Switchgear builders need to join the solid, insulated busbar between two neighbouring gas-insulated panels to the bushing on each panel. The product is a screened, T-shaped separable connector, one for each end of a bar. A fitter works in a narrow duct with hand tools and a torque wrench. The panel is isolated and earthed first, and the fitter must be able to check that the bar is dead before opening the joint. In service the outside must be safe to touch. The joint must stay tight through daily load cycles and may be opened a few times in its life.

| Need | Target or limit |
|---|---|
| Voltage | 24 kV, 50 Hz; withstands 65 kV for 1 min and 125 kV impulse |
| Partial discharge | 10 pC at most at 20 kV |
| Current | 1250 A continuous; 25 kA for 1 s |
| Outside | earthed by an M5 ring lug; 5000 Ω at most |
| Bushing, EN 50181 type C | cone 46 to 56 mm over 90 mm; shoulder 70 mm, 11 mm long; contact 32 mm across, 1 to 1.5 mm proud of the tip; M16 hole 29 mm deep |
| Busbar | 32 mm copper, 48 mm over insulation, 49 mm over screen; 300 to 700 mm long, stripped to order |
| Bushing centres, panel to panel | 600 to 750 mm, with 5 mm of error to take up |
| Room with the duct's cover closed | 310 mm along the bushing's axis, 135 mm across, 65 mm from that axis to the side wall |
| Mass without busbar | 6 kg at most, as it is held at arm's length |
| Sealing | IP67 once fitted |
| Volume | 12,000 a year |
| Factory cost | €120 at most |

**Design reasoning**

**What the ratings demand**

1. A 24 kV system puts 24/√3 = 13.9 kV between live parts and the earthed skin. I want no air in that field, so solid insulation must fill it, and every joint between two insulating faces must be long and squeezed.
2. For 1250 A I hold copper to 3.5 A/mm². The joint also needs a bolt that stays tight as it warms and cools.

**Reaching a bolt that lies behind the bar**

3. The bushing's M16 hole faces the connector, so the joint is tightened along the bushing's axis. A closed elbow would be shorter, but no spanner could reach its nut. I open the back of the T and close it with a plug.
4. A flat lid over the nut would save length, but would leave only a short path from live metal to earth. The plug therefore repeats the type C cone. Each cone has 72 mm of squeezed face between the inner screen's end and the cone's foot. The two arms measure 262 mm.
5. The leg's top is flat. A 55 mm dome with the 10.5 mm injection port on it would reach 65.5 mm from the axis, past the 65 mm limit. The flat top with its port reaches 57 mm.

**Carrying 1250 A round the corner**

6. The bar ends in a 52 mm copper lug that passes up a leg bore narrowing from 68 to 62 mm, with 5 mm to spare on each side. Its flat palm is 17 mm thick. At the slot 630 mm² remain, or 2.0 A/mm².
7. The palm stops 20 mm short of the contact. A palm reaching the 32 mm contact would have corners √(28.5² + 16²) = 32.7 mm from the leg's axis, and the bore's radius is 31 mm. A loose copper spacer, 36 mm across, bridges the gap. It touches the contact over 406 mm², which gives 3.1 A/mm².
8. At 25 kA that face carries 62 A/mm². One second heats the copper there by about (62×10⁶)² × 2.2×10⁻⁸ / 3.45×10⁶ = 25 K.
9. Three M10 set screws hold the bar in the lug. At 15 N·m each presses with 15/(0.2 × 0.010) = 7.5 kN. The screws are tightened outside the leg, in plain sight.
10. A steel stud supplies only force. Its M12 end at 50 N·m pulls 50/(0.2 × 0.012) = 21 kN, or 250 MPa on 84 mm². Class 10.9 steel yields at about 900 MPa. A conical washer is there to keep the pull through heat cycles.
11. The palm's slot is 14 × 18 mm. The lug's tip stops on the chamber's roof with the slot centred on the stud, and can be drawn back 3 mm. Two connectors take up 6 mm.

**Keeping the field out of the air**

12. The air round the nut and lug is enclosed by a conductive rubber inner screen. Two ribs press 1.5 mm into the palm's edges and hold the screen at line voltage.
13. Insulating EPDM fills the space to the outer screen: 15.5 mm in the arms, 15 mm in the leg and 12.5 mm over the roof. The mean field at the roof is 13.9/12.5 = 1.1 kV/mm.
14. The skin is conductive EPDM, 2.5 mm thick over the body. A 3 mm aluminium housing would weigh 0.14 m² × 3 mm × 2.7 g/cm³ = 1.1 kg against 0.4 kg of rubber, and would take the connector to about 6 kg, with nothing to spare.
15. The skin is in two pieces. The inner screen spans 96 mm and cannot pass the 68 mm neck. It goes in through the open 105 mm leg, with its arms squeezed, and then the tail screen is cemented on over 44 mm of leg.

**Letting a 52 mm lug through a seal for a 48 mm bar**

16. A leg that gripped the bar directly would have a 46 mm bore, and the bare lug would scrape through its sealing face. I fit a separate rubber adapter on the bar. Its bore is 1.8 mm under the bar's insulation. On the bar it is 3.5 mm larger than the tapered leg bore.
17. A conductive stress cone in the adapter's foot joins the bar's screen to the neck and flares to 62 mm, spreading the field where that screen ends. From flare to inner screen is 80 mm.

**Closing the back and proving the bar dead**

18. The epoxy plug screws onto the stud's last 20 mm until its brass insert locks the nut. A second brass insert, with a 24 mm hexagon, sits 16.5 mm from the live one. With the cap off it is a capacitive test point; with the cap on it is earthed.
19. The bushing and plug seats are moulded 1.8 mm under their cones, so stretched rubber seals them without O-rings.

**Making 12,000 a year**

- Screens, stress cone and cap: injection-moulded conductive EPDM. This asks for even walls, and lips that strip off their cores.
- Insulation: injected through the port on top and cured to all three screens. Grooves in lips and neck let the air out.
- Adapter: injected onto its stress cone, with the mould opening along the axis so that no seam crosses a sealing face.
- Lug and spacer: cut from hard-drawn copper and silvered. No heat is used, so they keep their temper.
- Stud: cold headed with rolled threads. Turning it from 21 mm bar would cut more than half the steel into chips, which the cost limit does not favour.
- Brass inserts: turned from round and hexagon bar.
- Plug body: filled epoxy, gelled under pressure round both inserts.
- Bought: M12 nut, DIN 7349 washer, DIN 6796 conical washer and three M10 × 10 set screws.

**Order of assembly**

1. Put the inner screen into the outer, cement on the tail screen, then inject and cure the insulation.
2. On site, slide the greased adapter onto the bar, fit the lug and tighten its screws.
3. Push the bar up the leg until the lug stops, palm square to the arms.
4. Screw the stud into the bushing at 40 N·m, slide on the spacer and push the connector over both.
5. Fit washers and nut, and tighten to 50 N·m.
6. Screw in the plug at 35 N·m with a cord beside it to let air out. Press in the cap the same way and connect the earth lead.

**Check against the brief**

| Target | Verdict |
|---|---|
| 65 kV, 125 kV, 10 pC | to be tested |
| 1250 A, 25 kA | 3.1 A/mm² at most in the copper's sections and flat faces; the bar's contact in the socket, temperature rise and fault current to be tested |
| Skin 5000 Ω, M5 lug | 5.5 mm eye fits; about 100 Ω·cm × 35 cm / 7 cm² = 500 Ω, cemented joint to be tested, and the skin's leakage current too, before it is called safe to touch |
| Bushing | met: seat 44.2 to 54.2 mm, mouth 69 mm, stud 28 mm into the 29 mm hole; a contact only 1 mm proud shifts the joint 0.5 mm |
| Busbar | fits when stripped for 69.5 mm; missed for bars under 429 mm, which the centres asked for never need |
| Centres 600 to 750 mm | met: bars of 539 to 689 mm |
| 5 mm of error | 6 mm, in one direction, so bars are ordered for the shortest spacing; not shown until the tolerances of bar and lugs are summed against the 1 mm over |
| Room | met: 281, 122 and 57 mm; drawing out the plug takes about 370 mm along the axis, so the cover must be off |
| 6 kg | about 5.4 kg estimated; to be weighed |
| Bar proved dead | test point provided; its signal to be tested |
| Tight through load cycles | to be tested, also after a few openings |
| IP67 | to be tested |
| €120 | not costed, which must be done before release; the headed stud, standard fasteners and steel outside the current path serve it |
| 12,000 a year | moulding and heading suit it; cure times and the number of moulds to be worked out |

Weak spots still open:

- Seating the adapter may take about 330 N, and near 450 N if the grease is poor. If that proves too much by hand, it needs a pushing tool or less grip.
- The adapter's taper locks, so it comes out only with the bar and lug. How to draw them has to be worked out.
- Stretch, heat and scatter may use up 1.1 mm of the ribs' 1.5 mm. Deeper ribs are needed if ageing takes the other 0.4 mm.
- Two connectors need a bar of at least 429 mm. To take a 300 mm bar, each leg would have to be 64.5 mm shorter, which would leave 15.5 mm of the 80 mm between flare and inner screen, where each cone has 72 mm. This waits for the buyer, as below.
- Nothing locks the connector shut; safety rests on the panel's interlocks and the need for tools. The buyer must confirm those interlocks, or a lock must be added.

**To be done next**

1. Ask the buyer whether bars of 300 to 429 mm are wanted at all, as they belong to centres of 361 to 490 mm. Release waits for the answer: if they are, they need a connector of another design, as this leg cannot be shortened that far. The model still has only the present connector, with its leg unshortened.

design.py (build123d, millimetres) builds the pieces and their assembly, and ends with product, the parts list, where each made piece names the folder of its shop programs. Its other words: bodies: what moves as one, the first standing still; joins: how the copies of a body hold; joints: a tree, each at 0 in the pose drawn; after: joints that move first; holds_by: the pair that keeps a setting, or hand, or load; loose: taken away before the rest moves; stops: copies that meet at the end of a range; order: each copy with the way it comes from, and how far; show: about six seconds of the product at work; stands: false if it is held, hung or bolted down; mounted: what a wall, door or bench holds; comes_out: pulls right out; hosted: borne by the machine named in part_of; bends: pressed aside as the other moves; part_of: the larger machine; in_place: wound, tied or threaded where it sits; yearly: how many are made in a year; spec: the ratings, loads, sizes and flows of such a product; tools: tool points with their payload.

FILE: design.py
"""Screened T-type separable busbar connector, 24 kV, 1250 A, for an EN 50181 type C bushing."""
from functools import cache
from math import sqrt

from build123d import *


KV = 24  # highest system voltage

# EN 50181 type C outer cone, for the bushing and the plug
CONE_TIP_D, CONE_FOOT_D, CONE_L = 46, 56, 90
SHOULDER_D, SHOULDER_L, CONTACT_PROUD = 70, 11, 1.5
M16, M16_PITCH, M16_L = 16, 2, 28
GRIP = 1.8  # interference across bushing, plug, busbar and cap as fitted, in EPDM of 70 Shore A
LEAD_R, DRAFT = 2, 0.3  # lead-in radius, and how far a short moulded wall leans

# Outer screen; x runs along the arms, z up the leg from the neck's face
AXIS_Z, ARM_D, LEG_D = 245, 92, 110
TIP_X = 30
FOOT_X = TIP_X + CONE_L
ARM_X = FOOT_X + SHOULDER_L
TOP_Z = AXIS_Z + ARM_D / 2 + 0.5
BLEND_R, TOP_R, EDGE_R, CHAMFER = 8, 4, 1, 1
MOUTH_D, LIP_L, MOUTH_R = SHOULDER_D - 1, 7, 2.5
VENT_D, VENT_OPEN, PIP_SPAN, PIP_H = 3.5, 2, 77, 1
PORT_D, PORT_H, BEAD_D, BEAD_H, PORT_BORE, SPRUE_H = 23, 9, 27, 4, 13, 1.5
SEAM_W, SEAM_H = 0.8, 0.25  # mould seam
WALL, LEG_Z = 2.5, 68

# Tail screen
NECK_D, NECK_H, NECK_R, TAPER_D = 78, 24, 12, 114
COLLAR_D, COLLAR_Z, COLLAR_TOP, COLLAR_CHAMFER = 122, 62, 112, 5
EYE_X, EYE_Z, EYE_RIM, EYE_D = -52, 30, 6, 5.5
EYE_T, FUNNEL_Z, FUNNEL_D, BORE_D, GLUE_LINE = 5, 28, 72, 68, 0.1

# Inner screen (the cage) and the chamber that it lines
CHAMBER_D, CHAMBER_Z, ROOF_Z, ROOF_R, ROOF_T = 62, 195, AXIS_Z + 27.5, 6, 4
CAGE_LEG_D, CAGE_ARM_D, CAGE_Z, CAGE_X, CAGE_RIM, CAGE_R = 75, 56, 130, TIP_X + 18, 6, 2.5
RIB_R, RIB_Z = 6.5, AXIS_Z + 8  # two ribs press on the lug and keep the cage at its voltage

# Busbar end, adapter and stress cone
BAR_D, BAR_INSULATION_D, BAR_SCREEN_D = 32, 48, 49
BAR_INSULATION_Z, BAR_SCREEN_Z = 145, 20
ADAPTER_L, ADAPTER_BORE, NOSE_R = 150, BAR_INSULATION_D - GRIP, 5  # one bore through cone and adapter: a step would trap air
ADAPTER_GRIP = 3.5  # interference across the leg's bore, with the adapter on its bar
CUFF_H, FLARE_Z, FLARE_TOP, FLARE_D, FLARE_T, FLARE_R = 18, 28, 50, 62, 3, 30

# Stud, washers and nut
FLAT_X = TIP_X - CONTACT_PROUD  # the 32 mm contact of a 1250 A type C bushing, and the plug's insert opposite
M12, M12_PITCH, M12_L = 12, 1.75, 40
STUD_L, STUD_COLLAR_D, STUD_COLLAR_T, STUD_HEAD_L, STUD_CONE_L = 105, 21, 3, 10, 8
RELIEF_D, RELIEF_L = 13, 4  # undercut to DIN 76's diameter, so that the M16 end screws right home
WASHER_BORE, WASHER_D, WASHER_T = 13, 30, 6  # DIN 7349
SPRING_D, SPRING_T, SPRING_H = 29, 3, 3.2  # DIN 6796, pressed down from 3.95
NUT_AF, NUT_H = 18, 10.8  # ISO 4032; the stud takes the same spanner
NUT_X = FLAT_X - NUT_H
PALM_X = NUT_X - SPRING_H - WASHER_T

# Lug and spacer; the lug's tip stops on the chamber's roof with the slot on the arms' axis
LUG_D, LUG_L, LUG_R, PALM_L, SOCKET_D, SOCKET_L = 52, 120, 10, 48, BAR_D + 0.1, 62
SLOT_W, SLOT_L = 14, 18  # the bar can be drawn back 3 mm to suit the panels' spacing
M10, M10_PITCH, SCREW_L, SCREW_TIP_D, SCREW_AF, SCREW_KEY_L = 10, 1.5, 10, 7, 5, 4  # ISO 4026
SCREWS, SCREW_Z, SCREW_PITCH = 3, 14, 18
SPACER_D, SPACER_BORE, SPACER_L = 36, STUD_COLLAR_D + 0.5, FLAT_X - PALM_X
LUG_Z = ROOF_Z - LUG_L
SLOT_Z = AXIS_Z - LUG_Z
SCREW_HEIGHTS = [SCREW_Z + n * SCREW_PITCH for n in range(SCREWS)]

# Plug and cap
INSERT_D, INSERT_L, DOME_R, KNURL_Z = 25, 57, 11, (8, 24)
TAP_L, CORE_D, CORE_L, SINK_D = 24, 10.2, 28, 12.5
HEX_AF, HEX_PROUD, HEX_SUNK = 24, 12, 8
GROOVE_D, GROOVE_W, ANCHOR_D, ANCHOR_L, ANCHOR_R = 20, 4, 23, 10, 5
CAP_D, CAP_T, CAP_SOCKET_D, CAP_BEAD_D = MOUTH_D + GRIP, 2.5, 25.5, 23
PULL_W, PULL_T, PULL_Z, PULL_HOLE = 16, 5, 21, 7

ARMS = [Location((0, 0, AXIS_Z), (0, side * 90, 0)) for side in (1, -1)]
STANDING = (Align.CENTER, Align.CENTER, Align.MIN)


def half_section(*corners):
    """A sketch to revolve about z, through (radius, z) corners; a third number rounds that corner."""
    with BuildSketch(Plane.XZ) as outline:
        Polygon(*[corner[:2] for corner in corners], align=None)
        for r, z, radius in (corner for corner in corners if len(corner) == 3):
            fillet(outline.vertices().sort_by_distance((r, z, 0))[0], radius)
    return outline.sketch


def bore_r(z):
    """The radius of the leg's tapered bore at a height."""
    return (BORE_D + (CHAMBER_D - BORE_D) * z / CHAMBER_Z) / 2


def adapter_r(z):
    """The adapter's radius as moulded: stretched onto the bar, it swells to its grip in the bore."""
    return sqrt((bore_r(z) + ADAPTER_GRIP / 2) ** 2 - (BAR_INSULATION_D**2 - ADAPTER_BORE**2) / 4)


@cache
def tee(inset, reach, end_r):
    """The arms blended into the flat-topped leg, so far under the skin."""
    with BuildPart() as body:
        with Locations((0, 0, LEG_Z)):
            Cylinder(LEG_D / 2 - inset, TOP_Z, align=STANDING)
        with Locations(ARMS[0]):
            Cylinder(ARM_D / 2 - inset, 2 * reach)
        fillet(body.edges().filter_by(GeomType.BSPLINE), BLEND_R + inset)
        split(bisect_by=Plane.XY.offset(TOP_Z - inset), keep=Keep.BOTTOM)
        fillet(body.faces().sort_by(Axis.Z)[-1].edges(), TOP_R - inset / 2)
        fillet(body.faces().filter_by(Axis.X).edges(), end_r)
    return body.part


def vents(short=0):
    """Two grooves through each lip and the neck, by which air leaves as the insulation is injected."""
    with BuildPart() as grooves:
        with Locations(*ARMS), Locations((0, 0, FOOT_X - MOUTH_R)), GridLocations(0, MOUTH_D, 1, 2):
            Cylinder(VENT_D / 2, SHOULDER_L + MOUTH_R - short, align=STANDING)
        with Locations((0, 0, short)), GridLocations(0, BORE_D - 1, 1, 2):
            Cylinder(VENT_D / 2, FUNNEL_Z + VENT_D, align=STANDING)
    return grooves.part


def arm_mandrels():
    """The room in each arm: the seat and mouth for an EN 50181 type C cone."""
    tip, foot = (CONE_TIP_D - GRIP) / 2, (CONE_FOOT_D - GRIP) / 2
    with BuildPart() as room:
        revolve(half_section((0, 0), (tip, 0), (tip, TIP_X), (foot, FOOT_X, MOUTH_R), (MOUTH_D / 2, FOOT_X, EDGE_R),
                             (MOUTH_D / 2, ARM_X - CHAMFER), (MOUTH_D / 2 + 2 * CHAMFER, ARM_X + CHAMFER), (0, ARM_X + CHAMFER)))
    return [arm * room.part for arm in ARMS]


def leg_mandrel():
    """The room in the leg: the adapter's bore and the lug's chamber."""
    with BuildPart() as room:
        revolve(half_section((0, 0), (BORE_D / 2, 0), (CHAMBER_D / 2, CHAMBER_Z), (CHAMBER_D / 2, ROOF_Z, ROOF_R), (0, ROOF_Z)))
    return room.part


def tail_room():
    """The funnel inside the taper, which the insulation fills."""
    with BuildPart() as room:
        revolve(half_section((0, FUNNEL_Z), (FUNNEL_D / 2, FUNNEL_Z), (LEG_D / 2 - WALL, LEG_Z), (0, LEG_Z)))
    return room.part


@cache
def cage():
    """The outside of the inner screen, with a round rim at each of its three ends."""
    leg, arm, rim = CAGE_LEG_D / 2, CAGE_ARM_D / 2, CAGE_R
    with BuildPart() as body:
        with Locations(*ARMS):
            add(revolve(half_section((0, 0), (arm, 0), (arm, CAGE_X, rim), (arm - CAGE_RIM, CAGE_X, rim),
                                     (arm - CAGE_RIM, CAGE_X - CAGE_RIM), (0, CAGE_X - CAGE_RIM)), mode=Mode.PRIVATE))
        revolve(Rot(0, 0, 90) * half_section((0, CAGE_Z + CAGE_RIM), (leg - CAGE_RIM, CAGE_Z + CAGE_RIM), (leg - CAGE_RIM, CAGE_Z, rim),
                                             (leg, CAGE_Z, rim), (leg, ROOF_Z + ROOF_T, ROOF_R + ROOF_T), (0, ROOF_Z + ROOF_T)))
        fillet(body.edges().filter_by(GeomType.BSPLINE), rim)
    return body.part


def seam(profile):
    """The fine ridge along a half section, on both sides, where the mould's halves meet."""
    with BuildPart() as ridge:
        extrude(Pos(SEAM_H, 0, 0) * profile, amount=SEAM_W / 2, both=True)
        mirror(about=Plane.YZ)
    return ridge.part


def make_outer_screen():
    top, under, ridge = TOP_Z + PORT_H, TOP_Z + PORT_H - BEAD_H, ARM_D / 2 + SEAM_H
    port = half_section((0, TOP_Z), (PORT_D / 2, TOP_Z), (PORT_D / 2, under), (BEAD_D / 2, under, BEAD_H / 3),
                        (BEAD_D / 2, top, BEAD_H / 2), (0, top))  # beaded injection port
    with BuildPart() as screen:
        add(tee(0, ARM_X, EDGE_R))
        chamfer(screen.faces().sort_by(Axis.Z)[0].edges(), CHAMFER)  # leads into the collar and takes the spare cement
        add(seam(half_section((0, COLLAR_TOP), (LEG_D / 2, COLLAR_TOP), (LEG_D / 2, AXIS_Z - ridge, BLEND_R),
                              (ARM_X, AXIS_Z - ridge, EDGE_R), (ARM_X, AXIS_Z + ridge, EDGE_R), (0, AXIS_Z + ridge))))
        revolve(port)
        add(seam(port))
        with Locations(*ARMS), Locations((0, 0, ARM_X)), GridLocations(0, PIP_SPAN, 1, 2):
            Cylinder(VENT_D / 2, PIP_H, align=STANDING)  # a pip beside each vent
        add(tee(WALL, ARM_X - LIP_L, MOUTH_R), mode=Mode.SUBTRACT)
        add([*arm_mandrels(), vents()], mode=Mode.SUBTRACT)
        with Locations((0, 0, TOP_Z + PORT_H)):
            Hole(PORT_BORE / 2, PORT_H + 2 * WALL)
    return screen.part


def make_tail_screen():
    profile = half_section((0, 0), (NECK_D / 2, 0, EDGE_R), (NECK_D / 2, NECK_H, NECK_R), (TAPER_D / 2, COLLAR_Z),
                           (COLLAR_D / 2, COLLAR_Z, EDGE_R), (COLLAR_D / 2, COLLAR_TOP - COLLAR_CHAMFER),
                           (COLLAR_D / 2 - COLLAR_CHAMFER, COLLAR_TOP), (0, COLLAR_TOP))
    with BuildPart() as tail:
        revolve(profile)
        add(seam(profile))
        with BuildSketch(Plane.XZ) as eye:  # earthing eye; the fitter adds an M5 screw and the earth lead
            with Locations((EYE_X - EYE_RIM, EYE_Z - EYE_RIM)):
                Rectangle(NECK_D / 2, LEG_Z - EYE_Z + EYE_RIM / 2, align=Align.MIN)
            fillet(eye.vertices(), EDGE_R)
            with Locations((EYE_X, EYE_Z)):
                Circle(EYE_D / 2, mode=Mode.SUBTRACT)
        extrude(amount=EYE_T / 2, both=True)
        with Locations((0, 0, COLLAR_TOP)):
            Hole(LEG_D / 2 + GLUE_LINE, COLLAR_TOP - LEG_Z)
        add([tail_room(), leg_mandrel()], mode=Mode.SUBTRACT)
        fillet(tail.faces().sort_by(Axis.Z)[0].inner_wires().edges(), EDGE_R)
        add(vents(), mode=Mode.SUBTRACT)
    return tail.part


def make_inner_screen():
    rib = revolve(half_section((0, RIB_Z - 2 * RIB_R), (EDGE_R, RIB_Z - 2 * RIB_R), (RIB_R, RIB_Z), (RIB_R, TOP_Z), (0, TOP_Z)))
    with BuildPart() as chamber:
        add(leg_mandrel())
        with GridLocations(0, CHAMBER_D, 1, 2):
            add(rib, mode=Mode.SUBTRACT)
    with BuildPart() as screen:
        add(cage())
        add([chamber.part, *arm_mandrels()], mode=Mode.SUBTRACT)
    return screen.part


def make_insulation():
    with BuildPart() as insulation:
        add([tee(WALL, ARM_X - LIP_L, MOUTH_R), tail_room(), vents(VENT_OPEN)])
        with Locations((0, 0, TOP_Z - WALL)):
            Cylinder(PORT_BORE / 2, WALL + PORT_H + SPRUE_H, align=STANDING)
        add(cage(), mode=Mode.SUBTRACT)
        add([leg_mandrel(), *arm_mandrels()], mode=Mode.SUBTRACT)
    return insulation.part


def make_stress_cone():
    bore, flare = ADAPTER_BORE / 2, FLARE_D / 2
    with BuildPart() as cone:
        revolve(half_section((bore, 0, LEAD_R), (adapter_r(0), 0, LEAD_R), (adapter_r(CUFF_H), CUFF_H),
                             (flare + DRAFT, CUFF_H, EDGE_R), (flare, FLARE_TOP, FLARE_T / 2),
                             (flare - FLARE_T, FLARE_TOP, FLARE_T / 2), (bore + FLARE_T / 2, (FLARE_Z + FLARE_TOP) / 2, FLARE_R), (bore, FLARE_Z)))
    return cone.part


def adapter_sleeve():
    """The adapter's outside; its lip stops on the end of the bar's insulation."""
    bore, lip = ADAPTER_BORE / 2, BAR_D / 2 + 1
    with BuildPart() as sleeve:
        revolve(half_section((bore, CUFF_H), (adapter_r(CUFF_H), CUFF_H), (adapter_r(ADAPTER_L), ADAPTER_L, NOSE_R),
                             (lip, ADAPTER_L), (lip, BAR_INSULATION_Z), (bore, BAR_INSULATION_Z)))
    return sleeve.part


def make_adapter():
    with BuildPart() as adapter:
        add(adapter_sleeve())
        add(make_stress_cone(), mode=Mode.SUBTRACT)
    return adapter.part


def make_lug():
    with BuildPart() as lug:  # z = 0 at the barrel's mouth; the screws press the bar against the bushing's side of the socket
        revolve(half_section((SOCKET_D / 2 + CHAMFER, 0), (LUG_D / 2, 0, LEAD_R), (LUG_D / 2, LUG_L, LUG_R), (0, LUG_L),
                             (0, SOCKET_L), (SOCKET_D / 2, SOCKET_L), (SOCKET_D / 2, CHAMFER)))
        with Locations((0, 0, LUG_L - PALM_L)), GridLocations(LUG_D + 2 * PALM_X, 0, 2, 1):
            Box(LUG_D, LUG_D, PALM_L, align=STANDING, mode=Mode.SUBTRACT)
        with BuildSketch(Plane.YZ), Locations((0, SLOT_Z)):
            SlotOverall(SLOT_L, SLOT_W, rotation=90)
        extrude(amount=PALM_X, both=True, mode=Mode.SUBTRACT)
        chamfer(lug.faces().filter_by(Axis.X).sort_by(Axis.X)[-1].inner_wires().edges(), CHAMFER)  # leads the stud in
        with Locations(*[Location((0, 0, z), (0, -90, 0)) for z in SCREW_HEIGHTS]):
            Cylinder(M10 / 2, LUG_D, align=STANDING, mode=Mode.SUBTRACT)
    return lug.part


def make_spacer():
    with BuildPart() as spacer:  # carries the current from the type C contact to the palm, either way round
        add(make_sleeve(SPACER_D, SPACER_BORE, SPACER_L))
        chamfer(spacer.edges().filter_by(GeomType.CIRCLE), CHAMFER / 2)
    return spacer.part


def make_stud():
    big, small, collar, tip = M16 / 2, M12 / 2, STUD_COLLAR_D / 2, M16_L - STUD_L
    with BuildPart() as stud:  # the collar seats on the type C bushing's contact at z = 0 and centres the spacer
        revolve(half_section((0, tip), (small, tip), (small, -STUD_HEAD_L - STUD_CONE_L), (collar, -STUD_HEAD_L), (collar, 0),
                             (RELIEF_D / 2, 0), (RELIEF_D / 2, RELIEF_L), (big, RELIEF_L), (big, M16_L), (0, M16_L)))
        rims = stud.edges().filter_by(GeomType.CIRCLE).sort_by(Axis.Z)
        chamfer([rims[0], rims[-1]], CHAMFER)
        with BuildSketch(Plane.XY.offset(-STUD_COLLAR_T)):
            Circle(STUD_COLLAR_D)
            RegularPolygon(NUT_AF / 2, 6, major_radius=False, mode=Mode.SUBTRACT)
        extrude(amount=-STUD_HEAD_L - STUD_CONE_L, mode=Mode.SUBTRACT)
    return stud.part


def insert_outside():
    """The live insert, with its buried end domed."""
    with BuildPart() as insert:
        revolve(half_section((0, 0), (INSERT_D / 2, 0), (INSERT_D / 2, INSERT_L, DOME_R), (0, INSERT_L)))
    return insert.part


def make_threaded_insert():
    with BuildPart() as insert:  # knurled; its face stops on the nut and locks it
        add(insert_outside())
        for d, depth in ((M12, TAP_L), (CORE_D, CORE_L)):
            Cylinder(d / 2, depth, align=STANDING, mode=Mode.SUBTRACT)
        chamfer(insert.faces().sort_by(Axis.Z)[0].inner_wires().edges(), (SINK_D - M12) / 2)
    return insert.part


def make_hex_insert():
    neck, end = -HEX_SUNK - GROOVE_W, -HEX_SUNK - ANCHOR_L
    with BuildPart() as insert:  # z = 0 at the plug's foot; one groove takes the cap's bead, the other the epoxy
        with BuildSketch(Plane.XY.offset(-HEX_SUNK)):
            RegularPolygon(HEX_AF / 2, 6, major_radius=False)
        extrude(amount=HEX_SUNK + HEX_PROUD)
        edge = HEX_AF / 2 - CHAMFER / 2
        revolve(half_section((edge, HEX_PROUD), (edge + HEX_PROUD, 0), (edge + HEX_PROUD, HEX_PROUD)), mode=Mode.SUBTRACT)
        revolve(half_section((GROOVE_D / 2, 0), (HEX_AF, 0), (HEX_AF, GROOVE_W), (GROOVE_D / 2, GROOVE_W)), mode=Mode.SUBTRACT)
        revolve(half_section((0, end), (ANCHOR_D / 2, end, ANCHOR_R), (ANCHOR_D / 2, neck), (GROOVE_D / 2, neck),
                             (GROOVE_D / 2, -HEX_SUNK), (0, -HEX_SUNK)))
    return insert.part


def make_plug_body():
    with BuildPart() as plug:  # EN 50181 type C cone
        revolve(half_section((0, 0), (CONE_TIP_D / 2, 0, LEAD_R), (CONE_FOOT_D / 2, CONE_L, EDGE_R), (0, CONE_L)))
        add([Pos(0, 0, -CONTACT_PROUD) * insert_outside(), Pos(0, 0, CONE_L) * make_hex_insert()], mode=Mode.SUBTRACT)
    return plug.part


def make_end_cap():
    rim, socket, bead, top = CAP_D / 2, CAP_SOCKET_D / 2, CAP_BEAD_D / 2, HEX_PROUD + CAP_T
    with BuildPart() as cap:  # vented by a cord as it goes in; snaps under the hex insert's head and earths it
        revolve(half_section((bead, CAP_T - CHAMFER), (socket, 0), (rim + DRAFT, 0, LEAD_R), (rim, SHOULDER_L), (rim - CAP_T, SHOULDER_L, EDGE_R),
                             (rim - CAP_T - 1, CAP_T, EDGE_R), (socket + CAP_T + 1, CAP_T, EDGE_R), (socket + CAP_T, top, LEAD_R),
                             (0, top), (0, HEX_PROUD), (socket, HEX_PROUD, EDGE_R), (socket, GROOVE_W), (bead, CAP_T)))
        with BuildSketch(Plane.XZ):  # pulling eye
            with Locations((0, PULL_Z)):
                Circle(PULL_W / 2)
                Rectangle(PULL_W, PULL_Z - top, align=(Align.CENTER, Align.MAX))
                Circle(PULL_HOLE / 2, mode=Mode.SUBTRACT)
        extrude(amount=PULL_T / 2, both=True)
    return cap.part


def make_sleeve(outside, bore, length):
    with BuildPart() as sleeve:
        Cylinder(outside / 2, length, align=STANDING)
        Hole(bore / 2)
    return sleeve.part


def make_conical_washer():
    bore, rim = WASHER_BORE / 2, SPRING_D / 2
    with BuildPart() as washer:
        revolve(half_section((bore, SPRING_H - SPRING_T), (rim, 0), (rim, SPRING_T), (bore, SPRING_H)))
    return washer.part


def make_nut():
    with BuildPart() as nut:
        with BuildSketch():
            RegularPolygon(NUT_AF / 2, 6, major_radius=False)
        extrude(amount=NUT_H)
        revolve(half_section((M12 / 2, 0), (NUT_AF / 2 - 0.5, 0), (NUT_AF, NUT_H / 2), (NUT_AF / 2 - 0.5, NUT_H), (M12 / 2, NUT_H)),
                mode=Mode.INTERSECT)
    return nut.part


def make_set_screw():
    with BuildPart() as screw:
        with Locations((0, 0, -SCREW_L)):
            Cylinder(M10 / 2, SCREW_L, align=STANDING)
        chamfer(screw.edges().sort_by(Axis.Z)[0], (M10 - SCREW_TIP_D) / 2)
        with BuildSketch():
            RegularPolygon(SCREW_AF / 2, 6, major_radius=False)
        extrude(amount=-SCREW_KEY_L, mode=Mode.SUBTRACT)
    return screw.part


def make_busbar():
    with BuildPart() as bar:  # the bar runs on from the neck to the next panel
        Cylinder(BAR_D / 2, LUG_Z + SOCKET_L, align=STANDING)
        chamfer(bar.edges().sort_by(Axis.Z)[-1], CHAMFER)
    return bar.part


def front(x):
    """A place in the bushing's arm, facing out."""
    return Location((x, 0, AXIS_Z), (0, 90, 0))


def rear(x):
    """A place in the plug's arm, facing out."""
    return Rot(0, 0, 180) * front(x)


if __name__ == "__main__":
    set_screw = make_set_screw()
    assembly = Compound(children=[
        Location() * make_outer_screen(),  # Outer screen-1
        Location() * make_tail_screen(),  # Tail screen-1
        Location() * make_inner_screen(),  # Inner screen-1
        Location() * make_insulation(),  # Insulation-1
        Location() * make_stress_cone(),  # Stress cone-1
        Location() * make_adapter(),  # Adapter-1
        Location() * make_busbar(),  # Busbar-1
        Location() * make_sleeve(BAR_INSULATION_D, BAR_D, BAR_INSULATION_Z),  # Busbar insulation-1
        Location() * make_sleeve(BAR_SCREEN_D, BAR_INSULATION_D, BAR_SCREEN_Z),  # Busbar screen-1
        Location((0, 0, LUG_Z)) * make_lug(),  # Lug-1
        *[Location((-BAR_D / 2 - SCREW_L, 0, LUG_Z + z), (0, -90, 0)) * set_screw for z in SCREW_HEIGHTS],  # Set screw
        front(PALM_X) * make_spacer(),  # Spacer-1
        front(FLAT_X) * make_stud(),  # Stud-1
        rear(PALM_X) * make_sleeve(WASHER_D, WASHER_BORE, WASHER_T),  # Washer-1
        rear(PALM_X + WASHER_T) * make_conical_washer(),  # Conical washer-1
        rear(NUT_X) * make_nut(),  # Nut-1
        rear(FLAT_X) * make_threaded_insert(),  # Threaded insert-1
        rear(TIP_X) * make_plug_body(),  # Plug body-1
        rear(FOOT_X) * make_hex_insert(),  # Hex insert-1
        rear(FOOT_X) * make_end_cap(),  # End cap-1
    ])

FRONT, REAR, UP, DOWN = [1, 0, 0], [-1, 0, 0], [0, 0, 1], [0, 0, -1]
CAP_OFF, PLUG_OFF, NUT_OFF, BODY_OFF = 150, 360 * 64, 360 * 19, 190
OPENED = {"cap": CAP_OFF, "plug": PLUG_OFF, "nut": NUT_OFF}
# The busbar is sold apart, 300 to 700 mm long with plated ends, and is screwed fast in the lug; only what lies inside the leg is drawn
BUSBAR = {"bought": "screened busbar 24 kV 1250 A, 32 mm copper"}
# Two compounds of one base rubber, so that they cure to each other
CONDUCTIVE = {"material": "rubber EPDM", "compound": "conductive, carbon-filled, 70 Shore A, 100 ohm cm at most"}
INSULATING = {"material": "rubber EPDM", "compound": "insulating, clay-filled, 70 Shore A, 1e15 ohm cm and 25 kV/mm at least"}

product = {
    "name": "Screened T-type separable connector",
    "yearly": 12000,
    "part_of": "gas-insulated switchgear",
    "stands": False,
    "mounted": ["Insulation-1"],  # on the bushing's cone; the bushing also carries the stud and the spacer
    "pieces": {
        "Outer screen": {"folder": "outer_screen", **CONDUCTIVE, "finish": "#23262b plastic"},
        "Tail screen": {"folder": "tail_screen", **CONDUCTIVE, "finish": "#23262b plastic"},
        "Inner screen": {"folder": "inner_screen", **CONDUCTIVE, "finish": "black rubber"},
        "Stress cone": {"folder": "stress_cone", **CONDUCTIVE, "finish": "black rubber"},
        "End cap": {"folder": "end_cap", **CONDUCTIVE, "finish": "black rubber"},
        "Insulation": {"folder": "insulation", **INSULATING, "finish": "#f0643c plastic"},
        "Adapter": {"folder": "adapter", **INSULATING, "finish": "#f0643c plastic"},
        "Lug": {"folder": "lug", "material": "copper ETP", "finish": "silver"},
        "Spacer": {"folder": "spacer", "material": "copper ETP", "finish": "silver"},
        "Stud": {"folder": "stud", "material": "bolt steel 23MnB4", "finish": "zinc steel", "threads": [
            {"male": True, "d": M16, "pitch": M16_PITCH, "from": [0, 0, RELIEF_L], "to": [0, 0, M16_L]},
            {"male": True, "d": M12, "pitch": M12_PITCH, "from": [0, 0, M16_L - STUD_L], "to": [0, 0, M16_L - STUD_L + M12_L]}]},
        "Threaded insert": {"folder": "threaded_insert", "material": "brass C360", "finish": "brass", "threads": [
            {"male": False, "d": M12, "pitch": M12_PITCH, "from": [0, 0, 0], "to": [0, 0, TAP_L]}]},
        "Hex insert": {"folder": "hex_insert", "material": "brass C360", "finish": "brass"},
        "Plug body": {"folder": "plug_body", "material": "cast epoxy", "finish": "#8a3b24 plastic"},
        "Washer": {"bought": "thick washer DIN 7349 13 x 30 x 6", "material": "mild steel S235", "finish": "zinc steel"},
        "Conical washer": {"bought": "conical spring washer DIN 6796 13 x 29 x 3", "material": "spring steel", "finish": "zinc steel"},
        "Nut": {"bought": "ISO4032 M12"},
        "Set screw": {"bought": "ISO4026 M10x10", "finish": "zinc steel"},  # each tightened to 15 N m before the bar goes into the leg
        "Busbar": {**BUSBAR, "material": "copper ETP", "finish": "copper"},
        "Busbar insulation": {**BUSBAR, "material": "rubber EPDM", "finish": "#b9b9b4 plastic"},
        "Busbar screen": {**BUSBAR, "material": "rubber EPDM", "finish": "black rubber"},
    },
    "bodies": {"body": ["Insulation-1"], "spacer": ["Spacer-1"], "stud": ["Stud-1"], "nut": ["Nut-1"],
               "plug": ["Plug body-1", "Threaded insert-1", "Hex insert-1"], "cap": ["End cap-1"]},
    "joins": [
        ["Tail screen-1", "Outer screen-1", "glue"],  # conductive rubber cement, cured with the body: the earth path crosses it
        *[["Insulation-1", screen, "overmould"] for screen in ("Outer screen-1", "Tail screen-1", "Inner screen-1")],
        ["Adapter-1", "Stress cone-1", "overmould"],
        ["Adapter-1", "Insulation-1", "press"],  # a greased stretch fit, pushed in by hand; it grips the busbar likewise
        *[["Plug body-1", insert, "overmould"] for insert in ("Threaded insert-1", "Hex insert-1")],
    ],
    "joints": [
        # Pulled off the bushing, the connector leaves spacer and stud behind; only then is the stud turned, to 40 N m
        {"name": "unplug", "type": "slide", "on": "body", "moves": "spacer", "at": [PALM_X, 0, AXIS_Z], "axis": FRONT,
         "range": [0, BODY_OFF], "comes_out": True, "after": OPENED},
        {"name": "stud", "type": "screw", "on": "spacer", "moves": "stud", "at": [FLAT_X, 0, AXIS_Z], "axis": REAR, "pitch": M16_PITCH,
         "range": [0, 360 * M16_L / M16_PITCH], "hosted": True, "comes_out": True, "after": {**OPENED, "unplug": BODY_OFF}},
        {"name": "cap", "type": "slide", "on": "body", "moves": "cap", "at": [-FOOT_X, 0, AXIS_Z], "axis": REAR,
         "range": [0, CAP_OFF], "loose": True, "holds_by": ["End cap-1", "Hex insert-1"]},
        {"name": "plug", "type": "screw", "on": "stud", "moves": "plug", "at": [-FLAT_X - TAP_L / 2, 0, AXIS_Z], "axis": REAR,
         "pitch": M12_PITCH, "range": [0, PLUG_OFF], "comes_out": True, "after": {"cap": CAP_OFF}, "holds_by": ["Plug body-1", "Insulation-1"]},
        {"name": "nut", "type": "screw", "on": "stud", "moves": "nut", "at": [-NUT_X, 0, AXIS_Z], "axis": REAR, "pitch": M12_PITCH,
         "range": [0, NUT_OFF], "comes_out": True, "after": {"cap": CAP_OFF, "plug": PLUG_OFF}, "holds_by": ["Conical washer-1", "Nut-1"]},
    ],
    "stops": [
        {"joint": "unplug", "at": 0, "between": ["Spacer-1", "Lug-1"]},
        {"joint": "cap", "at": 0, "between": ["End cap-1", "Insulation-1"]},
        {"joint": "plug", "at": 0, "between": ["Threaded insert-1", "Nut-1"]},
        {"joint": "nut", "at": 0, "between": ["Nut-1", "Conical washer-1"]},
    ],
    "bends": [["End cap-1", "Hex insert-1"]],  # the rubber bead stretches over the hexagon
    "order": [
        {"put": ["Outer screen-1"]},
        {"put": ["Inner screen-1"], "from": DOWN, "travel": AXIS_Z},  # its arms are squeezed in to pass the leg
        {"put": ["Tail screen-1"], "from": DOWN, "travel": COLLAR_TOP},
        {"put": ["Insulation-1"], "in_place": "poured"},  # injected through the port
        {"group": "adapter", "steps": [{"put": ["Stress cone-1"]}, {"put": ["Adapter-1"], "from": UP, "travel": FLARE_TOP}]},
        {"group": "bar", "steps": [
            {"put": ["Busbar-1", "Busbar insulation-1", "Busbar screen-1"]},
            {"put": ["@adapter"], "from": UP, "travel": AXIS_Z},
            {"put": ["Lug-1"], "from": UP, "travel": LUG_L},
            {"put": [f"Set screw-{n + 1}" for n in range(SCREWS)], "from": REAR, "travel": 2 * SCREW_L}]},
        {"put": ["@bar"], "from": DOWN, "travel": TOP_Z},
        {"group": "stud", "steps": [{"put": ["Stud-1"]}, {"put": ["Spacer-1"], "from": REAR, "travel": STUD_L}]},
        {"put": ["@stud"], "from": FRONT, "travel": BODY_OFF},  # it stands in the bushing, and the rest is pushed over it
        *[{"put": [copy], "from": REAR, "travel": ARM_X} for copy in ("Washer-1", "Conical washer-1", "Nut-1")],
        {"group": "plug", "steps": [{"put": ["Threaded insert-1", "Hex insert-1"]}, {"put": ["Plug body-1"], "from": REAR, "travel": ARM_X}]},
        {"put": ["@plug"], "from": REAR, "travel": ARM_X},
        {"put": ["End cap-1"], "from": REAR, "travel": 2 * HEX_PROUD},
    ],
    "show": [
        {"move": {"cap": CAP_OFF}, "seconds": 1},
        {"move": {"plug": PLUG_OFF}, "seconds": 2},
        {"move": {"plug": 0}, "seconds": 2},
        {"move": {"cap": 0}, "seconds": 1},
    ],
    "spec": {
        "volts": KV * 1000, "amps": 1250, "hz": 50, "bil_kv": 125,
        "ka": 25, "watts_lost": 16, "cooling": "AN", "ip": 67,
        # The type C seat runs on into the inner screen for its last 18 mm
        "mates": [["Insulation-1", "elbow C", [FOOT_X, 0, AXIS_Z], FRONT], ["Stud-1", "M16"]],
        "loads": [{"joint": "nut", "newton_metres": 50}, {"joint": "plug", "newton_metres": 35}],
        "swap": {"pull": REAR, "grip": "Outer screen-1", "release": "nut", "live": False, "tools": True},
    },
}
